**Kick-off: bench platform scale for bakeries and goods receiving**

Bakeries weigh dough in trays, and goods-in staff weigh bags and boxes on the same bench. We need a mains and battery platform weighing scale with its own indicator, hosed down or wiped every day. Plan for 2,000 a year at a works cost of 180 euros or less.

**Weighing**
- 30 kg in 5 g steps, with zero and tare. It must read true with the full load centred on any quarter of the platform.
- 45 kg set down anywhere on the platform must do no damage.
- Platform at least 250 x 350 mm, no more than 100 mm above the bench.
- Each scale ships with our stock dough tray: 358 x 372 x 52 mm, 0.5 kg.

**Place and handling**
- Fits a bench 600 mm deep, under a shelf 600 mm above it, at any display angle.
- Goods up to 200 mm tall must not touch the indicator.
- Benches are uneven: each support point adjusts by 5 mm or more.
- One person carries it: 11 kg at most without the tray.
- People will grab the indicator: 50 N at its top, forwards or backwards, must leave no permanent bend.

**Indicator**
- Reading angle adjustable through at least 40 degrees, by hand, and unmoved by a 10 N press on any key.
- IP65 to IEC 60529.
- 60 hours on a charge without backlight, recharged within 16 hours from our 12 V adapter (5.5 x 2.1 mm plug).

**Hygiene**
- Detergent, flour, fat and salt. The surface under the food comes off without tools for washing, and nothing beneath it may hold water.

Processes and suppliers are open.

---

**What the load does**

Thirty kilograms in 5 g steps is 6,000 steps, so the sensor matters most. The hard case is not the centred load but 45 kg, or 441 N, put down at one end of the platform.

I could put a cell under each corner. That copes with off-centre loads, but it means four sealed cells, four cables and a summing circuit, and 180 euros will not carry that. One single-point cell cancels off-centre moments in its own bridge, so I take one, 150 x 38 x 38 mm, of the size sold for platforms up to 400 x 400. My platform is 300 x 400 mm.

A 30 kg cell is too small. The pan weighs about 1.8 kg and the frame that carries it about 3 kg, so the cell would already see some 35 kg at full load. A 50 kg cell gives 2 mV/V; at 5 V that is 10 mV for 50 kg, or 1 microvolt per 5 g step, which a 24-bit converter can read.

**Two frames about one cell**

The cell's rear end is fixed to a lower frame and its front end carries an upper frame. Frames of 6 mm plate would be simple, but 286 x 388 x 6 mm of steel weighs 5.3 kg, and two would use up the 11 kg. I fold each frame from 2.5 mm 304 with 22 mm rims and weld two channels, 26 x 19.5 mm, beside the cell. With the floor they close into box beams 22 mm high.

The worst place is the platform's rear edge: with 441 N there, the upper frame's moment at the cell's seat is 441 N x 236 mm = 104 N·m. One box beam has a section modulus of about 1,320 mm³, so even if one took everything it would see 79 MPa, against 210 MPa for 304.

A 6 mm plate between the channels seats each end of the cell. Its countersinks are drilled in a jig after welding, so eight countersunk M6 screws centre the cell and square the platform to the base. A 2.5 mm spacer keeps the cell's thin webs off the plate.

The pan is 1.2 mm 304 and lies loose on nine rubber pads. Its 52 mm skirt fits the upper frame with 0.8 mm of play a side and hangs outside the lower frame. With that play used up, 4 mm remains at the ends and 5 mm at the sides. Both frames have large drain windows. The upper channels hang web down and would hold water, so each has a 5 x 10 mm notch at both ends.

**Stops that protect but don't disturb**

The cell sinks about 0.3 mm at 30 kg. A screw 0.6 mm below its live end therefore meets it at about 60 kg, inside the 75 kg I expect such a cell to survive.

Corners are harder, because the frames and the cell twist. I estimate that 30 kg on a quarter closes a corner gap by 1.2 to 1.5 mm. The four corner stops are set at 1.5 mm: closer would spoil the reading, wider would protect late. They are M6 x 55 cap screws, turned by a 5 mm key through 7 mm holes in the upper frame; the 10 mm heads land on the rims of those holes. Their jam nuts sit under the lower frame, where a spanner reaches them.

**Getting the display above the goods**

An indicator in front of the platform needs no column. But a 165 mm face laid in front of 400 mm of platform saves no depth, at 565 mm, and every tray passes over it. I put it on a column behind. The column's top is 315 mm above the bench and the pan 87 mm, which leaves 228 mm for goods.

The column is stock 70 x 30 x 1.5 mm tube. It must stand on the fixed side and pass below the pan's skirt, so it is welded to a flat bracket bolted under the lower frame. Fifty newtons at the top of the head, 497 mm above the bracket, give 24.9 N·m. Across the bolt holes and cable slot, 6 mm plate sees 58 MPa; 2.5 mm plate would see about 340 MPa and bend. The cell's cable runs in the bracket's slot and up the open tube.

On the four feet under its frame alone, the empty scale would tip when pushed backwards: its 121 N, less than 200 mm ahead of the rear feet's outer edges, would resist less than 24.2 N·m, against 50 N x 517 mm = 25.9 N·m. So the bracket runs on behind the column as a tail with two levelling feet, whose outer edges lie 362 mm behind the platform's centre. The centre of mass lies less than 100 mm behind it. Even at 11 kg and with the feet out, 108 N x 262 mm = 28.3 N·m then stands against 50 N x 527 mm = 26.4 N·m. Beside its window the tail sees at most 51 MPa in such a push.

**A head that tilts and stays dry**

The head hangs in a 2.5 mm yoke on two hand knobs. Each squeezes the yoke's arm and a rubber washer against a boss on the housing. A ratchet would hold harder, but only in steps. A 10 N press on the lowest keys acts 32 mm from the pivot: 0.32 N·m. With a friction coefficient of 0.5 at 8 mm radius, that takes 40 N of clamping at each side, plus something for the head's imbalance; fingers give far more.

The housing is folded from 1.2 mm 304 and seam-welded, with blind bosses. A flat ring on its mouth carries a 4 mm sponge gasket. The cover's corner recesses seat on the ring and leave 2.8 mm, so the squeeze is 30% however hard the nuts are tightened. A polycarbonate pane taped to the cover seals the display opening, and a polyester keypad seals the keys.

A 6 V, 2.8 Ah lead-acid battery allows 47 mA over 60 hours; I estimate 40 mA. All leads to the board have spare loops, so the cover can be tipped down for a battery change.

**Making 2,000 a year**

Frames, pan, housing, yoke and plates are laser-cut and folded, which needs no dedicated tools. It asks for inside radii of one thickness and holes clear of bends. Only the cover, for its recesses, earns a draw die, the feet a rubber mould, and the keypad a forming tool. Knobs and bosses are turned. Gasket, washers, pane and tape are cut with steel-rule dies. Cell, battery, display, level, tail feet, gland, vent, socket and fasteners are bought.

Assembly starts with the welded frames. Feet, level and stops go on the lower one, then spacer, cell, spacer and upper frame. The corner stops are set 1.5 turns from touching and locked from below. The cable is drawn through the column before that is bolted on and given its tail feet, then through the yoke. The housing, with its battery, is hung on the knobs; the cover is wired and closed. Last, the scale is levelled on the four feet under its frame, the tail feet are screwed down until they touch, and it is calibrated.

**Check against the brief**

- 30 kg x 5 g: signal is sufficient, and zero and tare have their keys; accuracy to be tested.
- Full load on any quarter: to be tested. I expect a stop to touch at 30 to 38 kg, so the margin may be thin. If one touches by 30 kg, the frames must be stiffened, or the gaps widened and the overload protection proved again. Thirty kilograms wholly on a corner or side pad will rest on a stop and read low.
- 45 kg anywhere: frame beams met, at 79 MPa; the frames' corners and the cell are to be tested. A load at the middle of the rear edge reaches no stop at 45 kg, so the cell bears it alone. Its maker must confirm that it survives 441 N at 200 mm from its centre; otherwise that edge needs a stop of its own.
- Platform: met, 300 x 400 mm, 87 mm high, or 97 mm with the feet 10 mm out.
- Bench and shelf: met. The depth is 562 mm at any display angle, from the pan to the tail feet, or 572 mm if the tray stands 24 mm forward of centre; the height is at most 517 mm, or 527 mm with the feet out.
- Goods clear of the indicator: met, they pass below it, with 228 mm of room.
- Support adjustment: met, 10 mm with the thread of the weld nut, or of the tail, still full.
- Mass: missed, 12.65 kg without the tray. The large cell, the stiff frames and the tail cost the extra. I keep the cell and the tail, but before release the steel parts must lose 1.65 kg without spoiling the off-centre reading. Which of them can be thinner has to be found by trials with corner loads.
- 50 N pull: met in the bracket, 58 MPa, and column, 8 MPa; the yoke and the base's screwed joint are to be tested. Pushed backwards, the empty scale stands firm on its tail, with 28.3 N·m against 26.4 N·m at 11 kg and with the feet out.
- Tilt: met, 141 degrees. Holding under 10 N: to be tested.
- IP65 and drainage: to be tested, with dust and a hose.
- Detergent, flour, fat and salt: to be tested. The gasket, friction washers, gland seals and yoke grommet are NBR, like the feet, because EPDM resists fat poorly.
- Running time: to be tested, rated at 70 hours. Charging: to be tested, about 14 hours with the scale on.
- Removable food surface: met; tray and pan lift off.
- Works cost: not costed; parts and labour must be priced against the 180 euros before release. The single cell and the lack of press tools for the folded parts serve it.

Other compromises: the cell's seats are not machined flat after welding, the friction washers are loose when the head comes off, whoever moves the scale has six feet to set, the tail feet's threads stand 11 mm above the bracket, where flour can gather, and the gland's nut is awkward to reach. A tray pushed back against the column will read wrong; centred, it clears by 27 mm. Three of these stay open: the pan needs a rear stop for the tray, the tail's threads need caps, and the seats' flatness must be held to the cell maker's limit. The model doesn't yet have the tray's stop, the caps or the lighter steel parts.

design.py (build123d, millimetres) builds the pieces and their assembly, and ends with product, the parts list, where each made piece names the folder of its shop programs. Part 1 of 2:

FILE: design.py
"""Stainless column bench scale, 30 kg x 5 g, with a tilting indicator and a dough tray."""
from math import acos, atan2, copysign, cos, dist, radians, sin, tan

from build123d import *


THIN, THICK, PLATE = 1.2, 2.5, 6  # the sheet gauges; every bend has an inside radius of one thickness
SEAM = 0.2  # gap of a folded corner before it is welded
CLEAR = {4: 4.5, 6: 6.6}  # clearance holes
CLINCH = {4: (5.4, 7.9, 2), 6: (8.7, 11, 4)}  # self-clinching nuts, of the hardened grade for stainless sheet: hole, body, height
AF = {4: 7, 6: 10, 8: 13, 12: 18}  # spanner sizes
WASHER_T, COUNTERSINK = 1.6, 2.24 * 6  # ISO 7089 and ISO 10642, M6

# Feet
FOOT_AF, FOOT_H, FOOT_CROWN, FOOT_NECK = 38, 14, 3, 16
FOOT_HOLLOW_D, FOOT_HOLLOW_H = 22, 3
STEM_Z, STEM_L, STEM_HEAD = 12, 30, 5.3
FOOT_X, FOOT_Y = 128, 179
COLLAR_HOLE = 10.5  # takes the centring collar of a DIN 929 M8 weld nut

# Base
PAN_W, PAN_D, PAN_H = 300, 400, 52
LOWER_W, LOWER_D, LOWER_Z = 286, 388, 23
UPPER_W, UPPER_D, RIM_H = 296, 396, 22
CHANNEL_W, CHANNEL_X, CHANNEL_PLAY, CHANNEL_VENT = 26, 37, 0.5, 4
WEEP_W, WEEP_L = 5, 10  # the drain notch at each end of an upper channel
DRAIN_W, DRAIN_X, LOWER_DRAIN_L, UPPER_DRAIN_L, DRAIN_R = 54, 83, 268, 320, 5  # outside the channels
MID_DRAIN, MID_DRAIN_Y, CELL_DRAIN = (36, 70), 128, (36, 60)  # between them
BOLT_ACCESS, NUT_ACCESS = (40, 34), 22
STOP_X, STOP_Y, STOP_L, STOP_HEAD = 124, 150, 55, 6  # the corner stops: cap screws, with their jam nuts under the lower frame
STOP_ACCESS = 7  # over each stop: it passes the 5 mm key, and its rim lands on the 10 mm head
STOP_NUT = (10, 10, 5)  # a DIN 928 M6 weld nut has no collar, so a clearance hole leaves the jam nut its seat
CORNER_GAP, CELL_GAP = 1.5, 0.6  # set by turns from touching, and locked; a corner stop just clears full load on its quarter of the pan
PAD_X, PAD_Y, PAD_D, PAD_T = 128, 178, 20, 3
LEVEL_AT, CLIP_Y, CLIP_REACH, CLIP_H = (DRAIN_X, -148), 124, 10, 3.7

# Load cell, with the common face of single-point cells for platforms to 400 x 400: 4 x M6 on 25 x 19 at each end, 100 between the inner rows
CELL_L, CELL_W, CELL_H = 150, 38, 38
BOLT_Y, BOLT_PITCH = 59.5, (25, 19)
BORE_D, BORE_Y, SLOT_W, OUTLET_Z, OUTLET_L = 30, 24, 22, -11, 6
SPACER_L, BACKING_L, STOP_PLATE_L = 31, 46, 32

# Column
COLUMN_W, COLUMN_D, COLUMN_R, COLUMN_Y, COLUMN_TOP = 70, 30, 3, 228, 315
COLUMN_WALL, YOKE_SCREW_X = 1.5, 22
BRACKET_W, BRACKET_FROM, BRACKET_TO = 96, 130, 360
BRACKET_BOLTS = [(x, y) for x in (-CHANNEL_X, CHANNEL_X) for y in (140, 176)]
TAIL_FEET, TAIL_WINDOW, TAIL_WINDOW_Y = [(-33, 347), (33, 347)], (60, 70), 293  # behind the column, so that a push on the head can't tip the scale
TAIL_BASE_D, TAIL_BASE_H, TAIL_STEM_L = 30, 9, 25
CABLE_D, CABLE_R, GROMMET_HOLE = 5, 25, 8
DUCT_W, DUCT_FROM, DUCT_TO, FOOT_WINDOW, TOP_WINDOW = 12, 138, 176, (60, 24), (26, 14)  # the cable's way through floor, bracket and column

# Indicator: x across, y up its face, z out of its face
TILT, FACE_AT, PIVOT_AT = 22, (0, 194, 440), (-4, -46)
SWING = (-111.5, 29.5)  # back until the housing meets the yoke, forward until the cover meets its lip
COVER_W, COVER_H, COVER_D, COVER_R, COVER_EDGE = 190, 165, 18, 6, 3.6
RECESS_X, RECESS_Y, RECESS_R, RECESS_DEEP, RECESS_SLOPE = 74, 73, 7.5, 3.2, 38
KEYPAD_W, KEYPAD_H, KEYPAD_R, FILM, SEAT_DEEP = 170, 110, 2, 0.254, 0.4  # the film is stock 10 mil polyester
WINDOW_W, WINDOW_H, WINDOW_R, WINDOW_Y = 108, 35, 1, 20
OPENING, PANE_T, PANE_KEY_HOLE, DISPLAY = (WINDOW_W + 4, WINDOW_H + 4), 1.5, 21, (120, 44, 8)
KEYS = [(-56, -11), (13, -11), (45, -11), (-56, -36), (-31, -36)]  # power, zero, tare, up, enter
KEY_D, KEY_RISE = 14.5, 0.4
PANE_TAPE, FILM_GLUE = 0.6, 0.1  # acrylic foam tape under the pane, transfer adhesive under the film
SWITCH_H, KEY_HOLE, KEY_TRAVEL, STUD_HOLE = 12.5, 12, 0.25, 4.8  # the plunger ends 0.1 under its key
HOUSING_W, HOUSING_H, HOUSING_TOP, BACK_SLOPE = 184, 157, 52, 11
MOUTH_W, MOUTH_H, MOUTH_R, GASKET_T = 156, 96, 3, 4
BOARD_W, BOARD_H, BOARD_T, STANDOFF_D, STANDOFF_L = 150, 90, 1.6, 4.2, 10
STANDOFFS = [(-69, 39), (69, 39), (-69, -23), (69, -23), (-9, -23)]
CELL_PLUG, CHARGE_PLUG, BATTERY_PLUG = (56, -39), (-2, -39), (20, -39)
LOOP_AT, LOOP_R, LOOP_PITCH = (42, -33, -32), 20, 12  # one spare turn of the cell's cable, behind the board
CHARGE_LOOP = [(10, -31, -48), (-45, -39, -48), (-60, -39, -36), (-45, -39, -24), (-17, -39, -24)]  # the socket's leads lie under the battery
BATTERY_LOOP = [(44, 0, -14), (-15, -8, -17), (-30, -18, -17), (-15, -28, -19), (5, -31, -22)]  # its own lie between board and strap
BATTERY, BATTERY_Y, BATTERY_TAB_Y, BATTERY_PLAY = (97, 66, 33), 66, 24, 1
FOAM_W, FOAM_H, FOAM_T, FOAM_FITTED = 90, 14, 6, 4
STRAP_L, STRAP_W, STRAP_STUD_X, STRAP_SLOT, STRAP_TAB_W, STRAP_TAB_H = 136, 30, 60, 6.5, 40, 14
GLAND_AT, SOCKET_AT, VENT_AT = (64, 20), (34, 20), (-64, 20)  # on the housing's back
SEAL_T, SEAL_FITTED = 1, 0.8  # the rubber washers under these three
CAP_D, CAP_T, CAP_TAB_W, CAP_TAB_L, TETHER_REACH = 12, 2, 8, 18, 18

# Yoke and pivots
BOSS_D, BOSS_FLANGE, BOSS_BODY, BOSS_L, BOSS_THREAD, BOSS_DRILL, BOSS_POINT = 24, 3.5, 12, 19, 12, 15, 0.9
FRICTION_T, FRICTION_FITTED, PIVOT_HOLE = 2, 1.6, 8.4
YOKE_FRONT, YOKE_REAR, YOKE_CORNER, ARM_R, ARM_TAPER = -23, 30, 24, 16, 27
LIP_W, LIP_H, GUARD_W, GUARD_TOP = 140, 21, 22, 48
KNOB_D, KNOB_L, KNOB_EDGE, NECK_D, NECK_L = 24, 8, 1, 15, 2.5
JOURNAL_D, JOURNAL_L, KNOB_STEM, RELIEF_D, RELIEF_L, TIP_CHAMFER = 8, 4.5, 15, 4.6, 2, 0.7

# Tray
TRAY_W, TRAY_D, TRAY_H, TRAY_R, TRAY_DRAFT = 358, 372, 52, 12, 2
TRAY_WALL, TRAY_LEDGE, TRAY_RIM, TRAY_RIM_R, TRAY_CORNER, RIB_ROOT, RIB_TIP = 2.5, 9, 3.2, 1.5, 7, 2, 1.6
RIBS_X, RIBS_Y = (-132, -88, 0, 88, 132), (-171, -136, -52, 52, 136, 171)
TRAY_AT = (-8, -24)

# Places that follow from the sizes
FLOOR_Z = LOWER_Z + THICK
SEAT_Z = FLOOR_Z + PLATE
CELL_Z = SEAT_Z + THICK + CELL_H / 2
UPPER_Z = 2 * CELL_Z - LOWER_Z
PAN_Z = UPPER_Z + PAD_T + THIN
CHANNEL_H, CHANNEL_GAP = RIM_H - THICK, 2 * CHANNEL_X - CHANNEL_W
LOWER_CHANNEL_L, UPPER_CHANNEL_L = [depth - 2 * (THICK + CHANNEL_PLAY) for depth in (LOWER_D, UPPER_D)]
RING_Z = -RECESS_DEEP - THIN - THICK
GASKET_Z = -(RECESS_DEEP + SEAT_DEEP) / 2 - THIN  # the gasket is drawn at its free thickness, midway between ring and cover
BOARD_Z = -SEAT_DEEP - STANDOFF_L
PANE_Z = PANE_TAPE - SEAT_DEEP
FILM_Z = PANE_Z + PANE_T + FILM_GLUE
BACK_L = (HOUSING_H - HOUSING_TOP * tan(radians(TILT))) * cos(radians(TILT)) / cos(radians(TILT - BACK_SLOPE))
UNDER_L = (HOUSING_TOP + BACK_L * sin(radians(BACK_SLOPE))) / cos(radians(TILT))
UNDER_TRIM = THIN * tan(radians(TILT))
HOUSING_SIDE = [(-UNDER_L * sin(radians(TILT - BACK_SLOPE)), UNDER_L * cos(radians(TILT - BACK_SLOPE))), (0, 0), (BACK_L, 0),
                (BACK_L + HOUSING_TOP * sin(radians(BACK_SLOPE)), HOUSING_TOP * cos(radians(BACK_SLOPE)))]
HEAD = Pos(FACE_AT) * Rot(90 - TILT, 0, 0)
BACK = HEAD * Pos(0, HOUSING_H / 2, RING_Z - HOUSING_TOP) * Rot(BACK_SLOPE, 0, 0) * Pos(0, -BACK_L, 0)
PIVOT = (HEAD * Pos(0, *PIVOT_AT)).position
BOSS_AT = (BACK.inverse() * Pos(PIVOT)).position
YOKE_X = HOUSING_W / 2 + BOSS_FLANGE + FRICTION_FITTED + THICK
ARM_H, YOKE_SCREW_Y = PIVOT.Z - COLUMN_TOP, COLUMN_Y - PIVOT.Y
STRAP_X, STRAP_Y, STRAP_H = BATTERY[0] / 2 + BATTERY_PLAY + THIN, BATTERY[1] / 2 + BATTERY_PLAY + THIN, BATTERY[2] + FOAM_FITTED + THIN
UP, DOWN = (Align.CENTER, Align.CENTER, Align.MIN), (Align.CENTER, Align.CENTER, Align.MAX)


def corners(x, y):
    return [(-x, -y), (x, -y), (-x, y), (x, y)]


def windows(openings):
    """A sketch of rounded windows, each (size, places)."""
    with BuildSketch() as sketch:
        for size, places in openings:
            with Locations(*places):
                RectangleRounded(*size, DRAIN_R)
    return sketch.sketch


def circles(holes):
    """A sketch of round holes, each (diameter, places)."""
    with BuildSketch() as sketch:
        for d, places in holes:
            with Locations(*places):
                Circle(d / 2)
    return sketch.sketch


CELL_BOLTS, DRAINS = corners(BOLT_PITCH[0] / 2, BOLT_PITCH[1] / 2), [(-DRAIN_X, 0), (DRAIN_X, 0)]
CELL_THREADS = [(x, end + y) for end in (-BOLT_Y, BOLT_Y) for x, y in CELL_BOLTS]
LOWER_HOLES = [(COLLAR_HOLE, corners(FOOT_X, FOOT_Y)), (CLEAR[6], corners(STOP_X, STOP_Y)), (CLINCH[6][0], BRACKET_BOLTS),
               (CLINCH[4][0], [(-CLIP_REACH, CLIP_Y)]), (NUT_ACCESS, [(0, -BOLT_Y)])]
LOWER_WINDOWS = [((DRAIN_W, LOWER_DRAIN_L), DRAINS), (MID_DRAIN, [(0, -MID_DRAIN_Y)]), (CELL_DRAIN, [(0, 0)]),
                 (BOLT_ACCESS, [(0, BOLT_Y)]), ((DUCT_W, DUCT_TO - DUCT_FROM), [(0, (DUCT_FROM + DUCT_TO) / 2)])]
BRACKET_WINDOWS = [((DUCT_W, COLUMN_Y - DUCT_FROM), [(0, (DUCT_FROM + COLUMN_Y) / 2)]), (FOOT_WINDOW, [(0, COLUMN_Y)]),
                   (TAIL_WINDOW, [(0, TAIL_WINDOW_Y)])]
UPPER_HOLES = [(STOP_ACCESS, corners(STOP_X, STOP_Y))]
UPPER_WINDOWS = [((DRAIN_W, UPPER_DRAIN_L), DRAINS), (MID_DRAIN, [(0, -MID_DRAIN_Y), (0, MID_DRAIN_Y)]), (BOLT_ACCESS, [(0, BOLT_Y)])]
YOKE_HOLES = [(CLEAR[6], [(-YOKE_SCREW_X, YOKE_SCREW_Y), (YOKE_SCREW_X, YOKE_SCREW_Y)]), (GROMMET_HOLE, [(0, YOKE_SCREW_Y)])]
STRAP_STUDS = [(-STRAP_STUD_X, BATTERY_Y), (STRAP_STUD_X, BATTERY_Y)]
HOUSING_HOLES = [(12.2, [GLAND_AT, VENT_AT]), (8.2, [SOCKET_AT]), (4, STRAP_STUDS)]
COVER_HOLES = [(STUD_HOLE, corners(RECESS_X, RECESS_Y)), (KEY_HOLE, KEYS), (STANDOFF_D, STANDOFFS)]


def bent(outside, t):
    """Section of a strip that is bent to the left at each corner of its outside line."""
    with BuildSketch() as section:
        with BuildLine():
            FilletPolyline(*outside, radius=2 * t)
            offset(amount=t, side=Side.LEFT)
        make_face()
    return section.sketch


def u_line(width, height):
    return [(-width / 2, height), (-width / 2, 0), (width / 2, 0), (width / 2, height)]


def box_side(side, t):
    """A folded box's side wall, above its bend."""
    with BuildSketch() as wall:
        Polygon(*side, align=None)
        split(bisect_by=Plane.XZ.offset(-2 * t), keep=Keep.BOTTOM)
    return wall.sketch


def folded_box(width, side, t, trim=0):
    """A floor with four walls folded up; side is its outline in y and z. The side walls lap the end walls."""
    start = Vector(side[0]) + (Vector(side[1]) - Vector(side[0])).normalized() * trim
    with BuildPart() as box:
        with BuildSketch(Plane.YZ):
            add(bent([start, *side[1:]], t))
        extrude(amount=width / 2 - t - SEAM, both=True)
        with GridLocations(width, 0, 2, 1):
            Box(4 * t, 1000, 2 * t, align=UP, mode=Mode.SUBTRACT)
        with BuildSketch(Plane.XZ.offset(-side[1][0] - 2 * t)):
            add(bent(u_line(width, 3 * t), t))
        extrude(amount=side[1][0] - side[2][0] + 4 * t)
        with BuildSketch(Plane.YZ.offset(-width / 2), Plane.YZ.offset(width / 2 - t)):
            add(box_side(side, t))
        extrude(amount=t)
    return box.part


def make_pan():  # the corner seams are welded and dressed, but drawn open as folded
    return folded_box(PAN_W, u_line(PAN_D, PAN_H), THIN)


def frame(width, depth, openings, holes):  # the corner seams are welded, but drawn open as folded
    with BuildPart() as piece:
        add(folded_box(width, u_line(depth, RIM_H), THICK))
        extrude(windows(openings), THICK, mode=Mode.SUBTRACT)
        for d, places in holes:
            with Locations(*places):
                Hole(d / 2)
    return piece.part


def make_lower_frame():
    return frame(LOWER_W, LOWER_D, LOWER_WINDOWS, LOWER_HOLES)


def make_upper_frame():
    return frame(UPPER_W, UPPER_D, UPPER_WINDOWS, UPPER_HOLES)


def channel(length):
    """Welded to a frame's floor and to both end rims, it closes a box beam beside the cell. Its cut corners clear the rims' bends and vent it."""
    with BuildPart() as beam:
        with BuildSketch(Plane.XZ):
            add(bent(u_line(CHANNEL_W, CHANNEL_H), THICK))
        extrude(amount=length / 2, both=True)
        chamfer(beam.edges().filter_by(Axis.X).group_by(Axis.Z)[-1], CHANNEL_VENT)
    return beam.part


def make_channel():
    return channel(LOWER_CHANNEL_L)


def weep_notches():
    with BuildSketch() as notches:
        with GridLocations(0, UPPER_CHANNEL_L, 1, 2):
            SlotOverall(2 * WEEP_L, WEEP_W, rotation=90)
    return notches.sketch


def make_upper_channel():  # it hangs web down; the end welds leave its notches open, so that wash water runs out down the rims
    with BuildPart() as beam:
        add(channel(UPPER_CHANNEL_L))
        extrude(weep_notches(), THICK, mode=Mode.SUBTRACT)
    return beam.part


def make_bracket():  # the cable lies in its slot, and the column's foot stays open to thread and to drain; the tail is tapped for its two feet
    with BuildPart() as bracket:
        with BuildSketch():
            with Locations((0, (BRACKET_FROM + BRACKET_TO) / 2)):
                RectangleRounded(BRACKET_W, BRACKET_TO - BRACKET_FROM, 6)
            add([circles([(CLEAR[6], BRACKET_BOLTS), (8, TAIL_FEET)]), windows(BRACKET_WINDOWS)], mode=Mode.SUBTRACT)
        extrude(amount=PLATE)
    return bracket.part


def make_spacer():
    with BuildPart() as spacer:
        with BuildSketch():
            RectangleRounded(CELL_W, SPACER_L, 2)
            add(circles([(CLEAR[6], CELL_BOLTS)]), mode=Mode.SUBTRACT)
        extrude(amount=THICK)
    return spacer.part


def cross_plate(length):
    """A plate that lies on a frame's floor and is welded to both channels."""
    with BuildSketch() as outline:
        RectangleRounded(CHANNEL_GAP, length, 1)
    return outline.sketch


def make_backing_plate():  # the cell's seat; the countersinks centre the four bolts, and so square the platform to the base
    with BuildPart() as plate:
        extrude(cross_plate(BACKING_L), PLATE)
        with Locations(*[(x, y, PLATE) for x, y in CELL_BOLTS]):
            CounterSinkHole(CLEAR[6] / 2, COUNTERSINK / 2, counter_sink_angle=90)
    return plate.part


def make_stop_plate():  # tapped for the centre stop
    with BuildPart() as plate:
        extrude(cross_plate(STOP_PLATE_L), PLATE)
        Hole(3)
    return plate.part


def foot_form():
    with BuildPart() as foot:
        with BuildSketch():
            RegularPolygon(FOOT_AF / 2, 6, major_radius=False)
        extrude(amount=FOOT_H + FOOT_CROWN)
        fillet(foot.edges().filter_by(Axis.Z), 1.5)
        with BuildSketch(Plane.XZ):
            Polygon((0, FOOT_HOLLOW_H), (FOOT_HOLLOW_D / 2 - 1, FOOT_HOLLOW_H), (FOOT_HOLLOW_D / 2, 0), (FOOT_AF, 0), (FOOT_AF, FOOT_H),
                    (FOOT_AF / 2 - 2, FOOT_H), (FOOT_NECK / 2, FOOT_H + FOOT_CROWN), (0, FOOT_H + FOOT_CROWN), align=None)
        revolve(mode=Mode.INTERSECT)
    return foot.part


def make_foot():  # moulded over the head of its stem
    with BuildPart() as foot:
        add(foot_form())
        add(STEM * hex_bolt(8, STEM_L, STEM_HEAD), mode=Mode.SUBTRACT)
    return foot.part


def make_column():
    with BuildPart() as column:
        with BuildSketch():
            RectangleRounded(COLUMN_W, COLUMN_D, COLUMN_R)
            offset(amount=-COLUMN_WALL, mode=Mode.SUBTRACT)
        extrude(amount=COLUMN_TOP - LOWER_Z)
    return column.part


def plug_outline():
    with BuildSketch() as plug:
        RectangleRounded(COLUMN_W - 2 * COLUMN_WALL - SEAM, COLUMN_D - 2 * COLUMN_WALL - SEAM, COLUMN_R - COLUMN_WALL)
        RectangleRounded(*TOP_WINDOW, DRAIN_R, mode=Mode.SUBTRACT)
    return plug.sketch


def make_top_plate():  # cut to suit each batch of tube, welded flush into its end in a jig, and dressed flat
    with BuildPart() as plate:
        extrude(plug_outline(), PLATE)
        with GridLocations(2 * YOKE_SCREW_X, 0, 2, 1):
            Hole(3)
    return plate.part


def arm_outline():
    """The yoke from the side: each arm tapers to a round end about the pivot."""
    def touch(point, way):
        angle = atan2(point[1] - ARM_H, point[0]) + way * acos(ARM_R / dist(point, (0, ARM_H)))
        return ARM_R * cos(angle), ARM_H + ARM_R * sin(angle)

    front, rear = (YOKE_FRONT, ARM_TAPER), (YOKE_REAR, GUARD_TOP)
    with BuildSketch() as arm:
        with BuildLine():
            Polyline(touch(front, -1), front, (YOKE_FRONT, 0), (YOKE_REAR, 0), rear, touch(rear, 1))
            ThreePointArc(touch(rear, 1), (0, ARM_H + ARM_R), touch(front, -1))
        make_face()
        add(circles([(PIVOT_HOLE, [(0, ARM_H)])]), mode=Mode.SUBTRACT)
    return arm.sketch


def lip_outline():
    with BuildSketch() as lip:
        with BuildLine():
            Polyline((-LIP_W / 2, 2 * THICK + 1), (-LIP_W / 2, 2 * THICK), (LIP_W / 2, 2 * THICK), (LIP_W / 2, 2 * THICK + 1))
            ThreePointArc((LIP_W / 2, 2 * THICK + 1), (0, LIP_H), (-LIP_W / 2, 2 * THICK + 1))
        make_face()
    return lip.sketch


def guard_outline():
    """The flange behind the right arm, which covers the cable."""
    with BuildSketch() as guard:
        Polygon((YOKE_X - GUARD_W, THICK), (YOKE_X - 2 * THICK, YOKE_CORNER - THICK), (YOKE_X - 2 * THICK, GUARD_TOP), (YOKE_X - GUARD_W, GUARD_TOP), align=None)
        fillet(guard.vertices().group_by(Axis.X)[0], 2)
    return guard.sketch

def make_yoke():
    top, base = ARM_H + ARM_R, YOKE_X - YOKE_CORNER
    with BuildPart() as yoke:
        with BuildSketch(Plane.XZ):
            add(bent([(-YOKE_X, top), (-YOKE_X, YOKE_CORNER), (-base, 0), (base, 0), (YOKE_X, YOKE_CORNER), (YOKE_X, top)], THICK))
        extrude(amount=YOKE_REAR, both=True)
        extrude(Plane.YZ * arm_outline(), YOKE_X, both=True, mode=Mode.INTERSECT)
        with BuildSketch(Plane.XZ.offset(-YOKE_REAR - 2 * THICK)):
            add(guard_outline())
        extrude(amount=THICK)
        with BuildSketch(Plane.XY.offset(ARM_TAPER)):
            add(bent([(YOKE_X, 0), (YOKE_X, YOKE_REAR + 2 * THICK), (YOKE_X - 3 * THICK, YOKE_REAR + 2 * THICK)], THICK))
        extrude(amount=GUARD_TOP - ARM_TAPER)
        split(bisect_by=Plane.YZ)
        mirror(about=Plane.YZ)
        with BuildSketch(Plane.YZ):
            add(bent([(YOKE_FRONT - 2 * THICK, 2 * THICK + 1), (YOKE_FRONT - 2 * THICK, 0), (0, 0)], THICK))
        extrude(amount=LIP_W / 2, both=True)
        with BuildSketch(Plane.XZ.offset(THICK - YOKE_FRONT)):
            add(lip_outline())
        extrude(amount=THICK)
        extrude(circles(YOKE_HOLES), THICK, mode=Mode.SUBTRACT)
    return yoke.part


def make_knob():
    with BuildPart() as knob:
        with Locations((0, 0, NECK_L)):
            Cylinder(KNOB_D / 2, KNOB_L, align=UP)
        chamfer(knob.edges().filter_by(GeomType.CIRCLE), KNOB_EDGE)
        Cylinder(NECK_D / 2, NECK_L, align=UP)
        Cylinder(JOURNAL_D / 2, JOURNAL_L, align=DOWN)
        Cylinder(RELIEF_D / 2, KNOB_STEM, align=DOWN)
        with Locations((0, 0, -KNOB_STEM)):
            Cylinder(3, KNOB_STEM - JOURNAL_L - RELIEF_L, align=UP)
        chamfer(knob.edges().sort_by(Axis.Z)[0], TIP_CHAMFER)
    return knob.part

def make_boss():  # blind, so that the housing stays sealed
    with BuildPart() as boss:
        Cylinder(BOSS_D / 2, BOSS_FLANGE, align=DOWN)
        Cylinder(BOSS_BODY / 2, BOSS_L, align=DOWN)
        with BuildSketch(Plane.XZ):
            Polygon((0, 0), (0, -BOSS_DRILL - BOSS_POINT), (2.5, -BOSS_DRILL), (2.5, -BOSS_THREAD), (3, -BOSS_THREAD), (3, 0), align=None)
        revolve(mode=Mode.SUBTRACT)
    return boss.part


def make_friction_washer():
    return ring(BOSS_D, PIVOT_HOLE, FRICTION_T)


def make_housing():  # the corner seams and reliefs are welded tight, but drawn open as folded
    with BuildPart() as housing:
        add(folded_box(HOUSING_W, HOUSING_SIDE, THIN, UNDER_TRIM))
        extrude(circles(HOUSING_HOLES), THIN, mode=Mode.SUBTRACT)
        with Locations(Plane.YZ * Pos(BOSS_AT.Y, BOSS_AT.Z)):
            Hole((BOSS_BODY + SEAM) / 2)
    return housing.part


def make_ring():  # the gasket's seat, welded on the housing's mouth
    with BuildPart() as seat:
        with BuildSketch():
            RectangleRounded(HOUSING_W, HOUSING_H, 1)
            RectangleRounded(MOUTH_W, MOUTH_H, MOUTH_R, mode=Mode.SUBTRACT)
            add(circles([(4, corners(RECESS_X, RECESS_Y))]), mode=Mode.SUBTRACT)
        extrude(amount=THICK)
    return seat.part


def make_gasket():  # soft closed-cell NBR sponge, squeezed by 30% when the cover's recesses seat on the ring
    with BuildPart() as gasket:
        with BuildSketch():
            RectangleRounded(KEYPAD_W, KEYPAD_H, MOUTH_R)
            RectangleRounded(MOUTH_W, MOUTH_H, MOUTH_R, mode=Mode.SUBTRACT)
        extrude(amount=GASKET_T)
    return gasket.part


def cover_form(inset):
    """The cover as a solid, down to its outside (inset 0) or its inside (inset THIN)."""
    with BuildPart() as form:
        with BuildSketch(Plane.XY.offset(-inset)):
            RectangleRounded(COVER_W - 2 * inset, COVER_H - 2 * inset, COVER_R - inset)
        extrude(amount=inset - COVER_D)
        for x, y in corners(RECESS_X, RECESS_Y):
            with BuildSketch(Plane.XY.offset(-inset - RECESS_DEEP)):
                with Locations((x, y + copysign(RECESS_R, y))):
                    SlotCenterToCenter(2 * RECESS_R, 2 * (RECESS_R + inset * tan(radians(RECESS_SLOPE / 2))), rotation=90)
            extrude(amount=RECESS_DEEP + 1, taper=RECESS_SLOPE - 90, mode=Mode.SUBTRACT)
        for z, radius in ((-inset, COVER_EDGE + 0.6 - inset), (-inset - RECESS_DEEP, 2 + inset)):
            level = form.edges().filter_by_position(Axis.Z, z - 0.01, z + 0.01).filter_by(Plane.XY)
            fillet([e for e in level if abs(e.center().X) < COVER_W / 2 - COVER_R and abs(e.center().Y) < COVER_H / 2 - 2], radius)
        fillet(form.faces().sort_by(Axis.Z)[-1].edges().sort_by(Axis.X)[0], COVER_EDGE - inset)
        with BuildSketch(Plane.XY.offset(-inset - SEAT_DEEP)):
            RectangleRounded(KEYPAD_W, KEYPAD_H, KEYPAD_R)
            offset(amount=1 + inset * tan(radians(15)))
        extrude(amount=2, taper=-60, mode=Mode.SUBTRACT)
    return form.part


def make_cover():
    with BuildPart() as cover:
        add(cover_form(0))
        add(cover_form(THIN), mode=Mode.SUBTRACT)
        with BuildSketch():
            add(circles(COVER_HOLES))
            with Locations((0, WINDOW_Y)):
                RectangleRounded(*OPENING, 2)
        extrude(amount=-COVER_D, mode=Mode.SUBTRACT)
    return cover.part


def key_bumps(z):
    with BuildPart() as bumps:
        with Locations(*[(x, y, z) for x, y in KEYS]):
            Cone(KEY_D / 2 + KEY_RISE, KEY_D / 2, KEY_RISE, align=UP)
    return bumps.part


def make_keypad():
    """Self-adhesive film on the pane; it seals the key holes, over which it is left free of adhesive. A key clicks its switch before it is pressed flat."""
    with BuildPart() as keypad:
        with BuildSketch():
            RectangleRounded(KEYPAD_W, KEYPAD_H, KEYPAD_R)
            with Locations((0, WINDOW_Y)):
                RectangleRounded(WINDOW_W, WINDOW_H, WINDOW_R, mode=Mode.SUBTRACT)
        extrude(amount=FILM)
        add(key_bumps(FILM))
        add(key_bumps(0), mode=Mode.SUBTRACT)
    return keypad.part


def make_window():
    """A clear pane as large as the keypad. It is bonded to the cover's seat by its tape, and seals the display's opening and the standoffs."""
    with BuildPart() as window:
        with BuildSketch():
            RectangleRounded(KEYPAD_W, KEYPAD_H, KEYPAD_R)
            add(circles([(PANE_KEY_HOLE, KEYS)]), mode=Mode.SUBTRACT)
        extrude(amount=PANE_T)
    return window.part


def make_window_tape():  # closed-cell acrylic foam, adhesive on both faces; it takes up the pane's expansion on the steel
    with BuildPart() as tape:
        with BuildSketch():
            RectangleRounded(KEYPAD_W, KEYPAD_H, KEYPAD_R)
            add(circles([(KEY_HOLE, KEYS)]), mode=Mode.SUBTRACT)
            with Locations((0, WINDOW_Y)):
                RectangleRounded(*OPENING, 2, mode=Mode.SUBTRACT)
        extrude(amount=PANE_TAPE)
    return tape.part


def make_board():
    with BuildPart() as board:
        with BuildSketch():
            Rectangle(BOARD_W, BOARD_H)
            add(circles([(3.2, STANDOFFS)]), mode=Mode.SUBTRACT)
        extrude(amount=BOARD_T)
    return board.part


def make_strap():
    x, low, high = STRAP_X - THIN / 2, THIN / 2, STRAP_H - THIN / 2
    with BuildPart() as strap:
        with BuildSketch(Plane.XZ):
            with BuildLine():
                FilletPolyline((-STRAP_L / 2, low), (-x, low), (-x, high), (x, high), (x, low), (STRAP_L / 2, low), radius=1.5 * THIN)
            trace(line_width=THIN)
        extrude(amount=STRAP_W / 2, both=True)
        with BuildSketch(Plane(origin=(0, 0, STRAP_H), x_dir=(0, 1, 0), z_dir=(-1, 0, 0))):
            add(bent(u_line(2 * STRAP_Y, STRAP_TAB_H), THIN))
        extrude(amount=STRAP_TAB_W / 2, both=True)
        with BuildSketch():
            with GridLocations(2 * STRAP_STUD_X, 0, 2, 1):
                SlotOverall(STRAP_SLOT, CLEAR[4])
        extrude(amount=THIN, mode=Mode.SUBTRACT)
    return strap.part


def make_battery_pad():
    with BuildPart() as pad:
        with BuildSketch():
            RectangleRounded(FOAM_W, FOAM_H, 2)
        extrude(amount=FOAM_T)
    return pad.part


# Bought parts
STEM = Pos(0, 0, STEM_Z) * Rot(180, 0, 0)


def turned(*steps, bore=0):
    """Round steps, each (diameter, from z, to z)."""
    with BuildPart() as part:
        for d, z0, z1 in steps:
            with Locations((0, 0, z0)):
                Cylinder(d / 2, z1 - z0, align=UP)
        if bore:
            Hole(bore / 2)
    return part.part


def ring(d, bore, height):
    return turned((d, 0, height), bore=bore)


def nut(bore, af, height):
    with BuildPart() as part:
        with BuildSketch():
            RegularPolygon(af / 2, 6, major_radius=False)
            if bore:
                Circle(bore / 2, mode=Mode.SUBTRACT)
        extrude(amount=height)
    return part.part


def hex_bolt(d, length, head):
    return nut(0, AF[d], head) + turned((d, -length, 0))


def socket_screw(d, length, head_d, head_h, key, crown):
    with BuildPart() as screw:
        add(turned((d, -length, 0), (head_d, 0, head_h)))
        fillet(screw.edges().sort_by(Axis.Z)[-1], crown)
        add(Pos(0, 0, head_h * 0.45) * nut(0, key, head_h), mode=Mode.SUBTRACT)
    return screw.part


def countersunk_screw(d, length, key):
    with BuildPart() as screw:
        Cylinder(d / 2, length, align=DOWN)
        Cone(d / 2, COUNTERSINK / 2, (COUNTERSINK - d) / 2, align=DOWN)
        add(Pos(0, 0, -2.6) * nut(0, key, 3), mode=Mode.SUBTRACT)
    return screw.part


def clinch_nut(d):
    return turned((CLINCH[d][0], -0.9, 0), (CLINCH[d][1], 0, CLINCH[d][2]), bore=d)


def dome_nut():
    with BuildPart() as part:
        add(turned((6.6, 0, 8)))
        fillet(part.edges().sort_by(Axis.Z)[-1], 3.1)
        add(nut(0, AF[4], 3.2))
        Cylinder(2, 4.8, align=UP, mode=Mode.SUBTRACT)
    return part.part


def cable_clip():
    with BuildPart() as clip:
        with Locations((CLIP_REACH, 0, CLIP_H)):
            Cylinder(CLIP_H, 10, rotation=(90, 0, 0))
            Cylinder(CABLE_D / 2, 10, rotation=(90, 0, 0), mode=Mode.SUBTRACT)
        with Locations((2, 0, 0)):
            Box(14, 10, 1.2, align=UP)
        Hole(CLEAR[4] / 2)
    return clip.part


def load_cell():
    """A parallelogram on four webs. The rear end is fixed; the front end carries the pan, sinks about 0.3 at 30 kg and meets the centre stop in an overload."""
    with BuildPart() as cell:
        Box(CELL_W, CELL_L, CELL_H)
        with BuildSketch(Plane.YZ):
            Rectangle(2 * BORE_Y, SLOT_W)
            with GridLocations(2 * BORE_Y, 0, 2, 1):
                Circle(BORE_D / 2)
        extrude(amount=CELL_W, both=True, mode=Mode.SUBTRACT)
        with Locations(*CELL_THREADS):
            Hole(3)
        with Locations((0, CELL_L / 2, OUTLET_Z)):
            Cylinder(4, 2 * OUTLET_L, rotation=(90, 0, 0))
    return cell.part


def socket_cap():
    with BuildPart() as cap:
        with BuildSketch():
            Circle(CAP_D / 2)
            with Locations((-CAP_TAB_L / 2, 0)):
                SlotOverall(CAP_TAB_L, CAP_TAB_W)
        extrude(amount=CAP_T)
        add(turned((6.5, -4, 0)))
    return cap.part


def battery():
    with BuildPart() as part:
        Box(*BATTERY, align=UP)
        with Locations(*[(BATTERY[0] / 2 + 3, y, BATTERY[2] / 2) for y in (-BATTERY_TAB_Y, BATTERY_TAB_Y)]):
            Box(6, 0.8, 4.8)  # 4.8 mm tabs
    return part.part


def tray_form(*levels):
    """A drafted solid through outlines, each (height, distance inside the tray's outside, corner radius)."""
    with BuildPart() as form:
        for z, inset, radius in levels:
            inset += (TRAY_H - z) * tan(radians(TRAY_DRAFT))
            with BuildSketch(Plane.XY.offset(z)):
                RectangleRounded(TRAY_W - 2 * inset, TRAY_D - 2 * inset, radius)
        loft(ruled=True)
    return form.part


def tray_room():
    with BuildPart() as room:
        add(tray_form(*[(z, TRAY_LEDGE + TRAY_WALL, TRAY_CORNER - TRAY_WALL) for z in (TRAY_WALL, TRAY_H)]))
        fillet(room.faces().sort_by(Axis.Z)[0].edges(), TRAY_WALL)
    return room.part


def dough_tray():
    outside, wall = (0, TRAY_R), (TRAY_LEDGE, TRAY_CORNER)
    roots = (TRAY_WALL + 0.3, TRAY_H - TRAY_RIM - 0.3)  # ledge and rim thicken toward the wall
    with BuildPart() as shell:
        add(tray_form((0, *outside), (TRAY_WALL, *outside), (roots[0], *wall), (roots[1], *wall), (TRAY_H - TRAY_RIM, *outside), (TRAY_H, *outside)))
        fillet([edge for z in roots for edge in shell.edges().filter_by_position(Axis.Z, z - 0.01, z + 0.01)], 1)
    with BuildPart() as tray:
        with BuildSketch():
            with Locations(*[Rot(0, 0, a) * Pos(x, TRAY_D / 2) for a in (0, 180) for x in RIBS_X],
                           *[Rot(0, 0, a) * Pos(y, TRAY_W / 2) for a in (90, 270) for y in RIBS_Y]):
                Polygon((RIB_TIP / 2, 0), (-RIB_TIP / 2, 0), (-RIB_ROOT / 2, -TRAY_R - 1), (RIB_ROOT / 2, -TRAY_R - 1), align=None)
        extrude(amount=TRAY_H)
        add(tray_form((0, *outside), (TRAY_H, *outside)), mode=Mode.INTERSECT)
        add(shell.part)
        add(tray_room(), mode=Mode.SUBTRACT)
        fillet(tray.faces().sort_by(Axis.Z)[-1].edges(), TRAY_RIM_R)
    return tray.part


if __name__ == "__main__":
    FLIP, ROLL = Rot(180, 0, 0), Rot(0, 180, 0)
    CELL = Pos(0, 0, CELL_Z)
    LIVE = CELL * FLIP * CELL.inverse()  # the upper works are the lower ones, turned over about the cell
    PIVOTS = [Pos(PIVOT) * Rot(0, angle, 0) for angle in (-90, 90)]
    FEET, STOPS, RECESSES = corners(FOOT_X, FOOT_Y), corners(STOP_X, STOP_Y), corners(RECESS_X, RECESS_Y)
    BACKINGS = [end * Pos(0, BOLT_Y, SEAT_Z) * FLIP for end in (Pos(), LIVE)]
    CHANNELS = [Pos(x, 0, FLOOR_Z + CHANNEL_H) * ROLL for x in (-CHANNEL_X, CHANNEL_X)]
    CENTRE_STOP, BOARD = Pos(0, -BOLT_Y, FLOOR_Z), HEAD * Pos(0, 0, BOARD_Z - BOARD_T)
    BRACKET_Z, CLIP = LOWER_Z - PLATE, Pos(-CLIP_REACH, CLIP_Y, FLOOR_Z)
    GLAND, SOCKET, VENT = [BACK * Pos(at) * FLIP for at in (GLAND_AT, SOCKET_AT, VENT_AT)]

    foot, spacer, backing = make_foot(), make_spacer(), make_backing_plate()
    lower_channel, upper_channel = make_channel(), make_upper_channel()
    knob, boss, friction = make_knob(), make_boss(), make_friction_washer()
    stem, foot_nut, weld_nut = hex_bolt(8, STEM_L, STEM_HEAD), nut(8, AF[8], 4), nut(0, 14, 6.5) + turned((COLLAR_HOLE - 0.1, -0.9, 0)) - turned((8, -0.9, 6.5))
    stop_nut = Box(*STOP_NUT, align=UP) - turned((6, 0, STOP_NUT[2]))
    corner_stop, jam_nut, clinch, washer = socket_screw(6, STOP_L, 10, STOP_HEAD, 5, 0.4), nut(6, AF[6], 3), clinch_nut(6), ring(12, 6.4, WASHER_T)
    cell_bolt, board_screw = countersunk_screw(6, 25, 4), socket_screw(3, 6, 5.6, 2.4, 2, 1.3)
    column_screw, yoke_screw = [socket_screw(6, length, 10.5, 3.3, 4, 2.8) for length in (16, 10)]
    centre_stop = turned((6, -16, 0)) - Pos(0, 0, -3.5) * nut(0, 3, 3.5)
    grommet = turned((11, -1.5, 0), (GROMMET_HOLE, 0, THICK), (11, THICK, THICK + 1.5), bore=CABLE_D)
    pad, knob_washer = turned((PAD_D, -PAD_T, 0)), ring(16, 8.4, WASHER_T)
    tail_foot = turned((TAIL_BASE_D, 0, TAIL_BASE_H), (8, TAIL_BASE_H, TAIL_BASE_H + TAIL_STEM_L))
    cover_stud, strap_stud, cover_nut, strap_nut = turned((4, 0, 8)), turned((4, 0, 10)), dome_nut(), nut(4, AF[4], 3.2) + ring(6.6, 4, 5)
    standoff, switch, plunger = ring(STANDOFF_D, 3, STANDOFF_L), Box(6, 6, 3.5, align=UP) - turned((3.6, 1, 3.5)), turned((3.5, 1 + KEY_TRAVEL, SWITCH_H))
    gland = turned((12, -8, 5.5), (16.7, 5.5, 18), (14, 18, 22), bore=CABLE_D) + nut(CABLE_D, 15, 3.5)
    vent, gland_seal, gland_nut = turned((12, -8, 0)) + nut(0, 17, 6), ring(16, 12, SEAL_T), nut(12, AF[12], 6)
    socket = turned((6.5, -13, -8), (8, -8, 0), (CAP_D, 0, 3)) - turned((5.7, -7, 3))  # for a 5.5 x 2.1 barrel plug

    assembly = Compound(children=[
        Pos(0, 0, LOWER_Z) * make_lower_frame(),  # Lower frame-1
        *[at * lower_channel for at in CHANNELS],  # Channel
        *[LIVE * at * upper_channel for at in CHANNELS],  # Upper channel
        *[at * backing for at in BACKINGS],  # Backing plate
        CENTRE_STOP * make_stop_plate(),  # Stop plate-1
        Pos(0, 0, UPPER_Z) * FLIP * make_upper_frame(),  # Upper frame-1
        *[Pos(x, y, UPPER_Z) * FLIP * pad for x in (-PAD_X, 0, PAD_X) for y in (-PAD_Y, 0, PAD_Y)],  # Pan pad
        Pos(0, 0, PAN_Z) * FLIP * make_pan(),  # Pan-1
        Pos(*TRAY_AT, PAN_Z) * dough_tray(),  # Tray-1
        *[Pos(at) * foot for at in FEET],  # Foot
        *[Pos(at) * STEM * stem for at in FEET],  # Foot stem
        *[Pos(*at, z) * FLIP * foot_nut for places, z in ((FEET, LOWER_Z), (TAIL_FEET, BRACKET_Z)) for at in places],  # Foot nut
        *[Pos(at) * tail_foot for at in TAIL_FEET],  # Tail foot
        *[Pos(*at, FLOOR_Z) * weld_nut for at in FEET],  # Weld nut
        *[Pos(*at, FLOOR_Z) * clinch for at in BRACKET_BOLTS],  # Clinch nut
        *[Pos(*at, FLOOR_Z) * stop_nut for at in STOPS],  # Stop nut
        *[Pos(*at, UPPER_Z - THICK - CORNER_GAP - STOP_HEAD) * corner_stop for at in STOPS],  # Corner stop
        *[Pos(*at, LOWER_Z) * FLIP * jam_nut for at in STOPS],  # Jam nut
        CENTRE_STOP * FLIP * jam_nut,  # Jam nut-5
        CENTRE_STOP * Pos(0, 0, PLATE + THICK - CELL_GAP - 16) * FLIP * centre_stop,  # Centre stop-1
        Pos(*LEVEL_AT, FLOOR_Z) * turned((18, 0, 8)),  # Bubble level-1
        CLIP * FLIP * Pos(0, 0, THICK) * clinch_nut(4),  # Clip nut-1
        CLIP * cable_clip(),  # Cable clip-1
        CLIP * Pos(0, 0, 1.2) * socket_screw(4, 6, 7.6, 2.2, 2.5, 1.9),  # Clip screw-1
        CELL * load_cell(),  # Load cell-1
        *[end * Pos(0, BOLT_Y, SEAT_Z) * spacer for end in (Pos(), LIVE)],  # Spacer
        *[at * Pos(x, y, PLATE) * cell_bolt for at in BACKINGS for x, y in CELL_BOLTS],  # Cell bolt

        Pos(0, 0, BRACKET_Z) * make_bracket(),  # Column bracket-1
        *[Pos(*at, BRACKET_Z) * FLIP * washer for at in BRACKET_BOLTS],  # Washer
        *[Pos(*at, BRACKET_Z - WASHER_T) * FLIP * column_screw for at in BRACKET_BOLTS],  # Column screw
        Pos(0, COLUMN_Y, LOWER_Z) * make_column(),  # Column-1
        Pos(0, COLUMN_Y, COLUMN_TOP - PLATE) * make_top_plate(),  # Top plate-1
        Pos(0, COLUMN_Y, COLUMN_TOP) * grommet,  # Yoke grommet-1
        Pos(0, PIVOT.Y, COLUMN_TOP) * make_yoke(),  # Yoke-1
        *[Pos(x, COLUMN_Y, COLUMN_TOP + THICK) * yoke_screw for x in (-YOKE_SCREW_X, YOKE_SCREW_X)],  # Yoke screw
        *[at * Pos(0, 0, HOUSING_W / 2 + BOSS_FLANGE) * boss for at in PIVOTS],  # Pivot boss
        *[at * Pos(0, 0, HOUSING_W / 2 + BOSS_FLANGE) * friction for at in PIVOTS],  # Friction washer
        *[at * Pos(0, 0, YOKE_X) * knob_washer for at in PIVOTS],  # Knob washer
        *[at * Pos(0, 0, YOKE_X + WASHER_T) * knob for at in PIVOTS],  # Knob
        BACK * make_housing(),  # Housing-1
        HEAD * Pos(0, 0, RING_Z) * make_ring(),  # Housing ring-1
        *[HEAD * Pos(*at, RING_Z) * cover_stud for at in RECESSES],  # Cover stud
        *[at * gland_seal for at in (GLAND, VENT)],  # Gland seal
        GLAND * Pos(0, 0, SEAL_FITTED) * gland,  # Cable gland-1
        VENT * Pos(0, 0, SEAL_FITTED) * vent,  # Vent-1
        *[BACK * Pos(*at, THIN) * gland_nut for at in (GLAND_AT, VENT_AT)],  # Gland nut
        SOCKET * ring(CAP_D, 8, SEAL_T),  # Socket seal-1
        SOCKET * Pos(0, 0, SEAL_FITTED) * socket,  # Charging socket-1
        SOCKET * Pos(0, 0, SEAL_FITTED + 3) * socket_cap(),  # Socket cap-1
        BACK * Pos(*SOCKET_AT, THIN) * nut(8, AF[8], 4),  # Socket nut-1
        *[BACK * Pos(at) * strap_stud for at in STRAP_STUDS],  # Strap stud
        BACK * Pos(0, BATTERY_Y, THIN) * battery(),  # Battery-1
        BACK * Pos(0, BATTERY_Y, STRAP_H - FOAM_T) * make_battery_pad(),  # Battery pad-1
        BACK * Pos(0, BATTERY_Y, THIN) * make_strap(),  # Battery strap-1
        *[BACK * Pos(*at, 2 * THIN) * strap_nut for at in STRAP_STUDS],  # Strap nut
        HEAD * Pos(0, 0, GASKET_Z - GASKET_T / 2) * make_gasket(),  # Gasket-1
        HEAD * make_cover(),  # Cover-1
        *[HEAD * Pos(*at, -RECESS_DEEP) * cover_nut for at in RECESSES],  # Cover nut

        HEAD * Pos(0, 0, FILM_Z) * make_keypad(),  # Keypad-1
        HEAD * Pos(0, 0, PANE_Z) * make_window(),  # Window-1
        HEAD * Pos(0, 0, -SEAT_DEEP) * make_window_tape(),  # Window tape-1
        *[HEAD * Pos(*at, -SEAT_DEEP) * FLIP * standoff for at in STANDOFFS],  # Standoff
        BOARD * make_board(),  # Main board-1
        *[BOARD * Pos(at) * FLIP * board_screw for at in STANDOFFS],  # Board screw
        BOARD * Pos(0, WINDOW_Y, BOARD_T) * Box(*DISPLAY, align=UP),  # Display-1
        *[BOARD * Pos(*at, BOARD_T) * switch for at in KEYS],  # Key switch
        *[BOARD * Pos(*at, BOARD_T) * plunger for at in KEYS],  # Key plunger
    ])

    def copies(name, *numbers):
        return [f"{name}-{n}" for n in numbers]

    def put(names, way, travel):
        return {"put": names.split(", ") if isinstance(names, str) else names, "from": way, "travel": travel}

    def group(name, first, *steps):
        return {"group": name, "steps": [{"put": [first]}, *steps]}

    def point(place, *at):
        return list((place * Pos(*at)).position)

    def made(folder, material="stainless steel 304", finish="stainless steel", **more):
        return {"folder": folder, "material": material, "finish": finish, **more}

    def bought(name, finish="stainless steel", **more):
        return {"bought": name, "finish": finish, **more}

    def thread(male, d, pitch, z0, z1, x=0, y=0):
        return {"male": male, "d": d, "pitch": pitch, "from": [x, y, z0], "to": [x, y, z1]}

    def wire(d, colour, body, *points):
        """A wire within one body; each point is passed in the way from the one before to the one after."""
        ends = [Vector(p) for p in (points[0], *points, points[-1])]
        return {"d": d, "finish": colour, "through": [[body, p, list((b - a).normalized())] for a, p, b in zip(ends, points, ends[2:])]}

    FOUR, FIVE, NINE = range(1, 5), range(1, 6), range(1, 10)
    ABOVE, BELOW, LEFT, RIGHT, REAR = [0, 0, 1], [0, 0, -1], [-1, 0, 0], [1, 0, 0], [0, 1, 0]
    POLES = ((-1, "red plastic"), (1, "black plastic"))
    OUT, IN = list(Plane(HEAD).z_dir), list(-Plane(HEAD).z_dir)
    INSIDE, BEHIND = list(Plane(BACK).z_dir), list(-Plane(BACK).z_dir)
    DUCT_Z, RISE_Y = BRACKET_Z + PLATE / 2, COLUMN_Y + CABLE_D + 2  # where the cell's cable lies in the bracket, and where it stands in the column
    LOOP = [BOARD * Pos(LOOP_AT) * Rot(0, -angle, 0) * Pos(LOOP_R, -LOOP_PITCH * angle / 360) for angle in range(0, 361, 60)]
    KEY_SWITCH = f"tactile switch 6 x 6 x {SWITCH_H}, 1.6 N, 12 V 50 mA"

    product = {
        "name": "Column bench scale, 30 kg x 5 g",
        "yearly": 2000,
        "pieces": {
            "Lower frame": made("lower_frame"), "Upper frame": made("upper_frame"), "Channel": made("channel"), "Upper channel": made("upper_channel"),
            "Spacer": made("spacer"), "Stop plate": made("stop_plate", threads=[thread(False, 6, 1, 0, PLATE)]),
            "Backing plate": made("backing_plate"), "Pan": made("pan"),
            "Column bracket": made("bracket", threads=[thread(False, 8, 1.25, 0, PLATE, *at) for at in TAIL_FEET]), "Column": made("column"), "Yoke": made("yoke"),
            "Top plate": made("top_plate", threads=[thread(False, 6, 1, 0, PLATE, x) for x in (-YOKE_SCREW_X, YOKE_SCREW_X)]),
            "Housing": made("housing"), "Housing ring": made("ring"), "Cover": made("cover"), "Battery strap": made("strap"),
            "Knob": made("knob", "stainless steel 303", threads=[thread(True, 6, 1, -KNOB_STEM, -JOURNAL_L - RELIEF_L)]),
            "Pivot boss": made("boss", threads=[thread(False, 6, 1, 0, -BOSS_THREAD)]),
            "Foot": made("foot", "rubber NBR", "black rubber"),
            "Friction washer": made("friction_washer", "rubber NBR", "black rubber"),
            "Gasket": made("gasket", "foam", "black foam"),
            "Battery pad": made("battery_pad", "foam", "black foam"),
            "Keypad": made("keypad", "PET", "black plastic", flexible=True),
            "Window": made("window", "PC", "clear"),
            "Window tape": made("window_tape", "foam", "black foam"),
            "Main board": made("board", "FR4", "green plastic"),
            # 2 mV/V at 50 kg gives 1 microvolt for 5 g at 5 V
            "Load cell": bought("single-point load cell 50 kg, 6000 d, 2 mV/V, 350 ohm, for 400 x 400 platforms; temperature-compensated, corner-trimmed, potted IP67 with its cable",
                                "aluminium", material="aluminium 7075-T6", grams=440, threads=[thread(False, 6, 1, -CELL_H / 2, CELL_H / 2, *at) for at in CELL_THREADS]),
            "Tray": bought("food-grade dough tray, 5 l", "white plastic", material="PP", grams=480),  # a stock article, moulded in far greater numbers than the scale
            "Foot stem": bought("ISO4017 M8x30"), "Foot nut": bought("ISO4035 M8"),
            "Tail foot": bought(f"levelling foot M8 x {TAIL_STEM_L}, stainless stem, {TAIL_BASE_D} mm base with NBR sole", "black plastic", material="PA6", grams=18,
                                threads=[thread(True, 8, 1.25, TAIL_BASE_H, TAIL_BASE_H + TAIL_STEM_L)]),
            "Weld nut": bought("DIN 929 M8 weld nut, A2", material="stainless steel 304", grams=5, threads=[thread(False, 8, 1.25, -0.9, 6.5)]),
            "Stop nut": bought("DIN 928 M6 square weld nut, A2", material="stainless steel 304", grams=3, threads=[thread(False, 6, 1, 0, STOP_NUT[2])]),
            "Clinch nut": bought("CLINCH M6"), "Clip nut": bought("CLINCH M4"), "Jam nut": bought("ISO4035 M6"),
            "Corner stop": bought(f"ISO4762 M6x{STOP_L}"), "Centre stop": bought("ISO4026 M6x16"),
            "Cell bolt": bought("ISO10642 M6x25"), "Column screw": bought("ISO7380 M6x16"), "Yoke screw": bought("ISO7380 M6x10"),  # with thread locker
            "Washer": bought("ISO7089 M6"), "Clip screw": bought("ISO7380 M4x6"),
            "Cover stud": bought("STUD M4x8"), "Cover nut": bought("DIN1587 M4"),
            "Strap stud": bought("STUD M4x10"), "Strap nut": bought("ISO10511 M4"),
            "Standoff": bought("STANDOFF M3x10"), "Board screw": bought("ISO7045 M3x6"),
            "Knob washer": bought("NYLON M8", "black plastic"), "Pan pad": bought("FOOT 20x3", "black rubber"),
            "Cable gland": bought("GLAND M12", "black plastic"), "Gland nut": bought("ISO4035 M12x1.5"),
            "Vent": bought("membrane vent M12 x 1.5, IP67", "black plastic", material="PA6", grams=3, threads=[thread(True, 12, 1.5, 0, -8)]),  # lets out the battery's gas
            "Gland seal": bought("sealing washer 12 x 16 x 1", "black rubber", material="rubber NBR", grams=0.1),
            "Charging socket": bought("sealed DC socket 5.5 x 2.1, M8 x 1, 24 V 2 A", "black plastic", material="PA6", grams=3, threads=[thread(True, 8, 1, 0, -8)]),
            "Socket seal": bought("sealing ring 8 x 12 x 1 on the tether of the socket's cap", "black rubber", material="silicone", grams=0.1),
            "Socket cap": bought("tethered sealing cap with pull tab, for a 5.5 mm DC socket", "black rubber", material="silicone", grams=0.7),
            "Socket nut": bought("ISO4035 M8x1"),
            "Yoke grommet": bought(f"grommet 5 x 8 for a {THICK} mm panel", "black rubber", material="rubber NBR", grams=0.5),
            "Cable clip": bought("P-clip for 5 mm cable", "black plastic", material="PA6", grams=0.5),
            "Bubble level": bought("bull's-eye level 18 x 8, self-adhesive", "clear", material="acrylic", grams=2),
            "Battery": bought("sealed lead-acid battery 6 V 2.8 Ah", "black plastic", material="ABS", grams=570),
            "Display": bought("LCD module, 6 digits of 25 mm, serial driver, white LED backlight, 5 V 0.1 W", "white plastic", material="glass", grams=55),
            "Key switch": bought(KEY_SWITCH, "black plastic", material="PA6", grams=0.3),
            "Key plunger": bought(KEY_SWITCH, "black plastic", material="PA6", grams=0.1),
        },
        "bodies": {
            "base": ["Lower frame-1"],
            "pan": ["Pan-1"],
            "tray": ["Tray-1"],
            "head": [*[f"{name}-1" for name in ("Housing", "Housing ring", "Cable gland", "Vent", "Charging socket", "Socket seal", "Socket nut", "Battery", "Battery pad",
                                                "Battery strap", "Gasket", "Cover", "Keypad", "Window", "Window tape", "Main board", "Display")],
                     *[f"{name}-{n}" for name in ("Pivot boss", "Friction washer", "Strap stud", "Strap nut", "Gland seal", "Gland nut") for n in (1, 2)],
                     *[f"{name}-{n}" for name in ("Cover stud", "Cover nut") for n in FOUR],
                     *[f"{name}-{n}" for name in ("Standoff", "Board screw", "Key switch") for n in FIVE]],
            "cap": ["Socket cap-1"],
            **{f"knob {n}": [f"Knob-{n}"] for n in (1, 2)},
            **{f"foot {n}": [f"Foot-{n}", f"Foot stem-{n}", f"Foot nut-{n}"] for n in FOUR},
            **{f"foot {n + 4}": [f"Tail foot-{n}", f"Foot nut-{n + 4}"] for n in (1, 2)},
            **{f"key {n}": [f"Key plunger-{n}"] for n in FIVE},
        },
        "joins": [
            # TIG welds; the weld nuts are projection welded
            *[[a, b, "weld"] for a, b in (("Column-1", "Column bracket-1"), ("Top plate-1", "Column-1"),
                                          ("Housing ring-1", "Housing-1"), ("Pivot boss-1", "Housing-1"), ("Pivot boss-2", "Housing-1"))],
            *[[a, b, "weld"] for a in copies("Channel", 1, 2) for b in ("Lower frame-1", "Backing plate-1", "Stop plate-1")],
            *[[a, b, "weld"] for a in copies("Upper channel", 1, 2) for b in ("Upper frame-1", "Backing plate-2")],
            *[[a, b, "weld"] for a, b in (("Backing plate-1", "Lower frame-1"), ("Stop plate-1", "Lower frame-1"), ("Backing plate-2", "Upper frame-1"))],
            *[[c, "Lower frame-1", "weld"] for c in copies("Weld nut", *FOUR) + copies("Stop nut", *FOUR)],
            *[[c, "Lower frame-1", "press"] for c in [*copies("Clinch nut", *FOUR), "Clip nut-1"]],
            # the studs are pressed in, then welded over their heads, so that no water passes them
            *[[c, "Housing ring-1", how] for c in copies("Cover stud", *FOUR) for how in ("press", "weld")],
            *[[c, "Housing-1", how] for c in copies("Strap stud", 1, 2) for how in ("press", "weld")],
            *[[c, "Cover-1", "press"] for c in copies("Standoff", *FIVE)],
            *[[f"Foot-{n}", f"Foot stem-{n}", "overmould"] for n in FOUR],
            *[[c, "Upper frame-1", "glue"] for c in copies("Pan pad", *NINE)],
            *[[a, b, "glue"] for a, b in (("Bubble level-1", "Lower frame-1"), ("Window tape-1", "Cover-1"), ("Window-1", "Window tape-1"), ("Keypad-1", "Window-1"),
                                          ("Battery pad-1", "Battery strap-1"), ("Gasket-1", "Housing ring-1"), ("Display-1", "Main board-1"))],
            *[[c, "Main board-1", "solder"] for c in [*copies("Key switch", *FIVE), "Display-1"]],
        ],
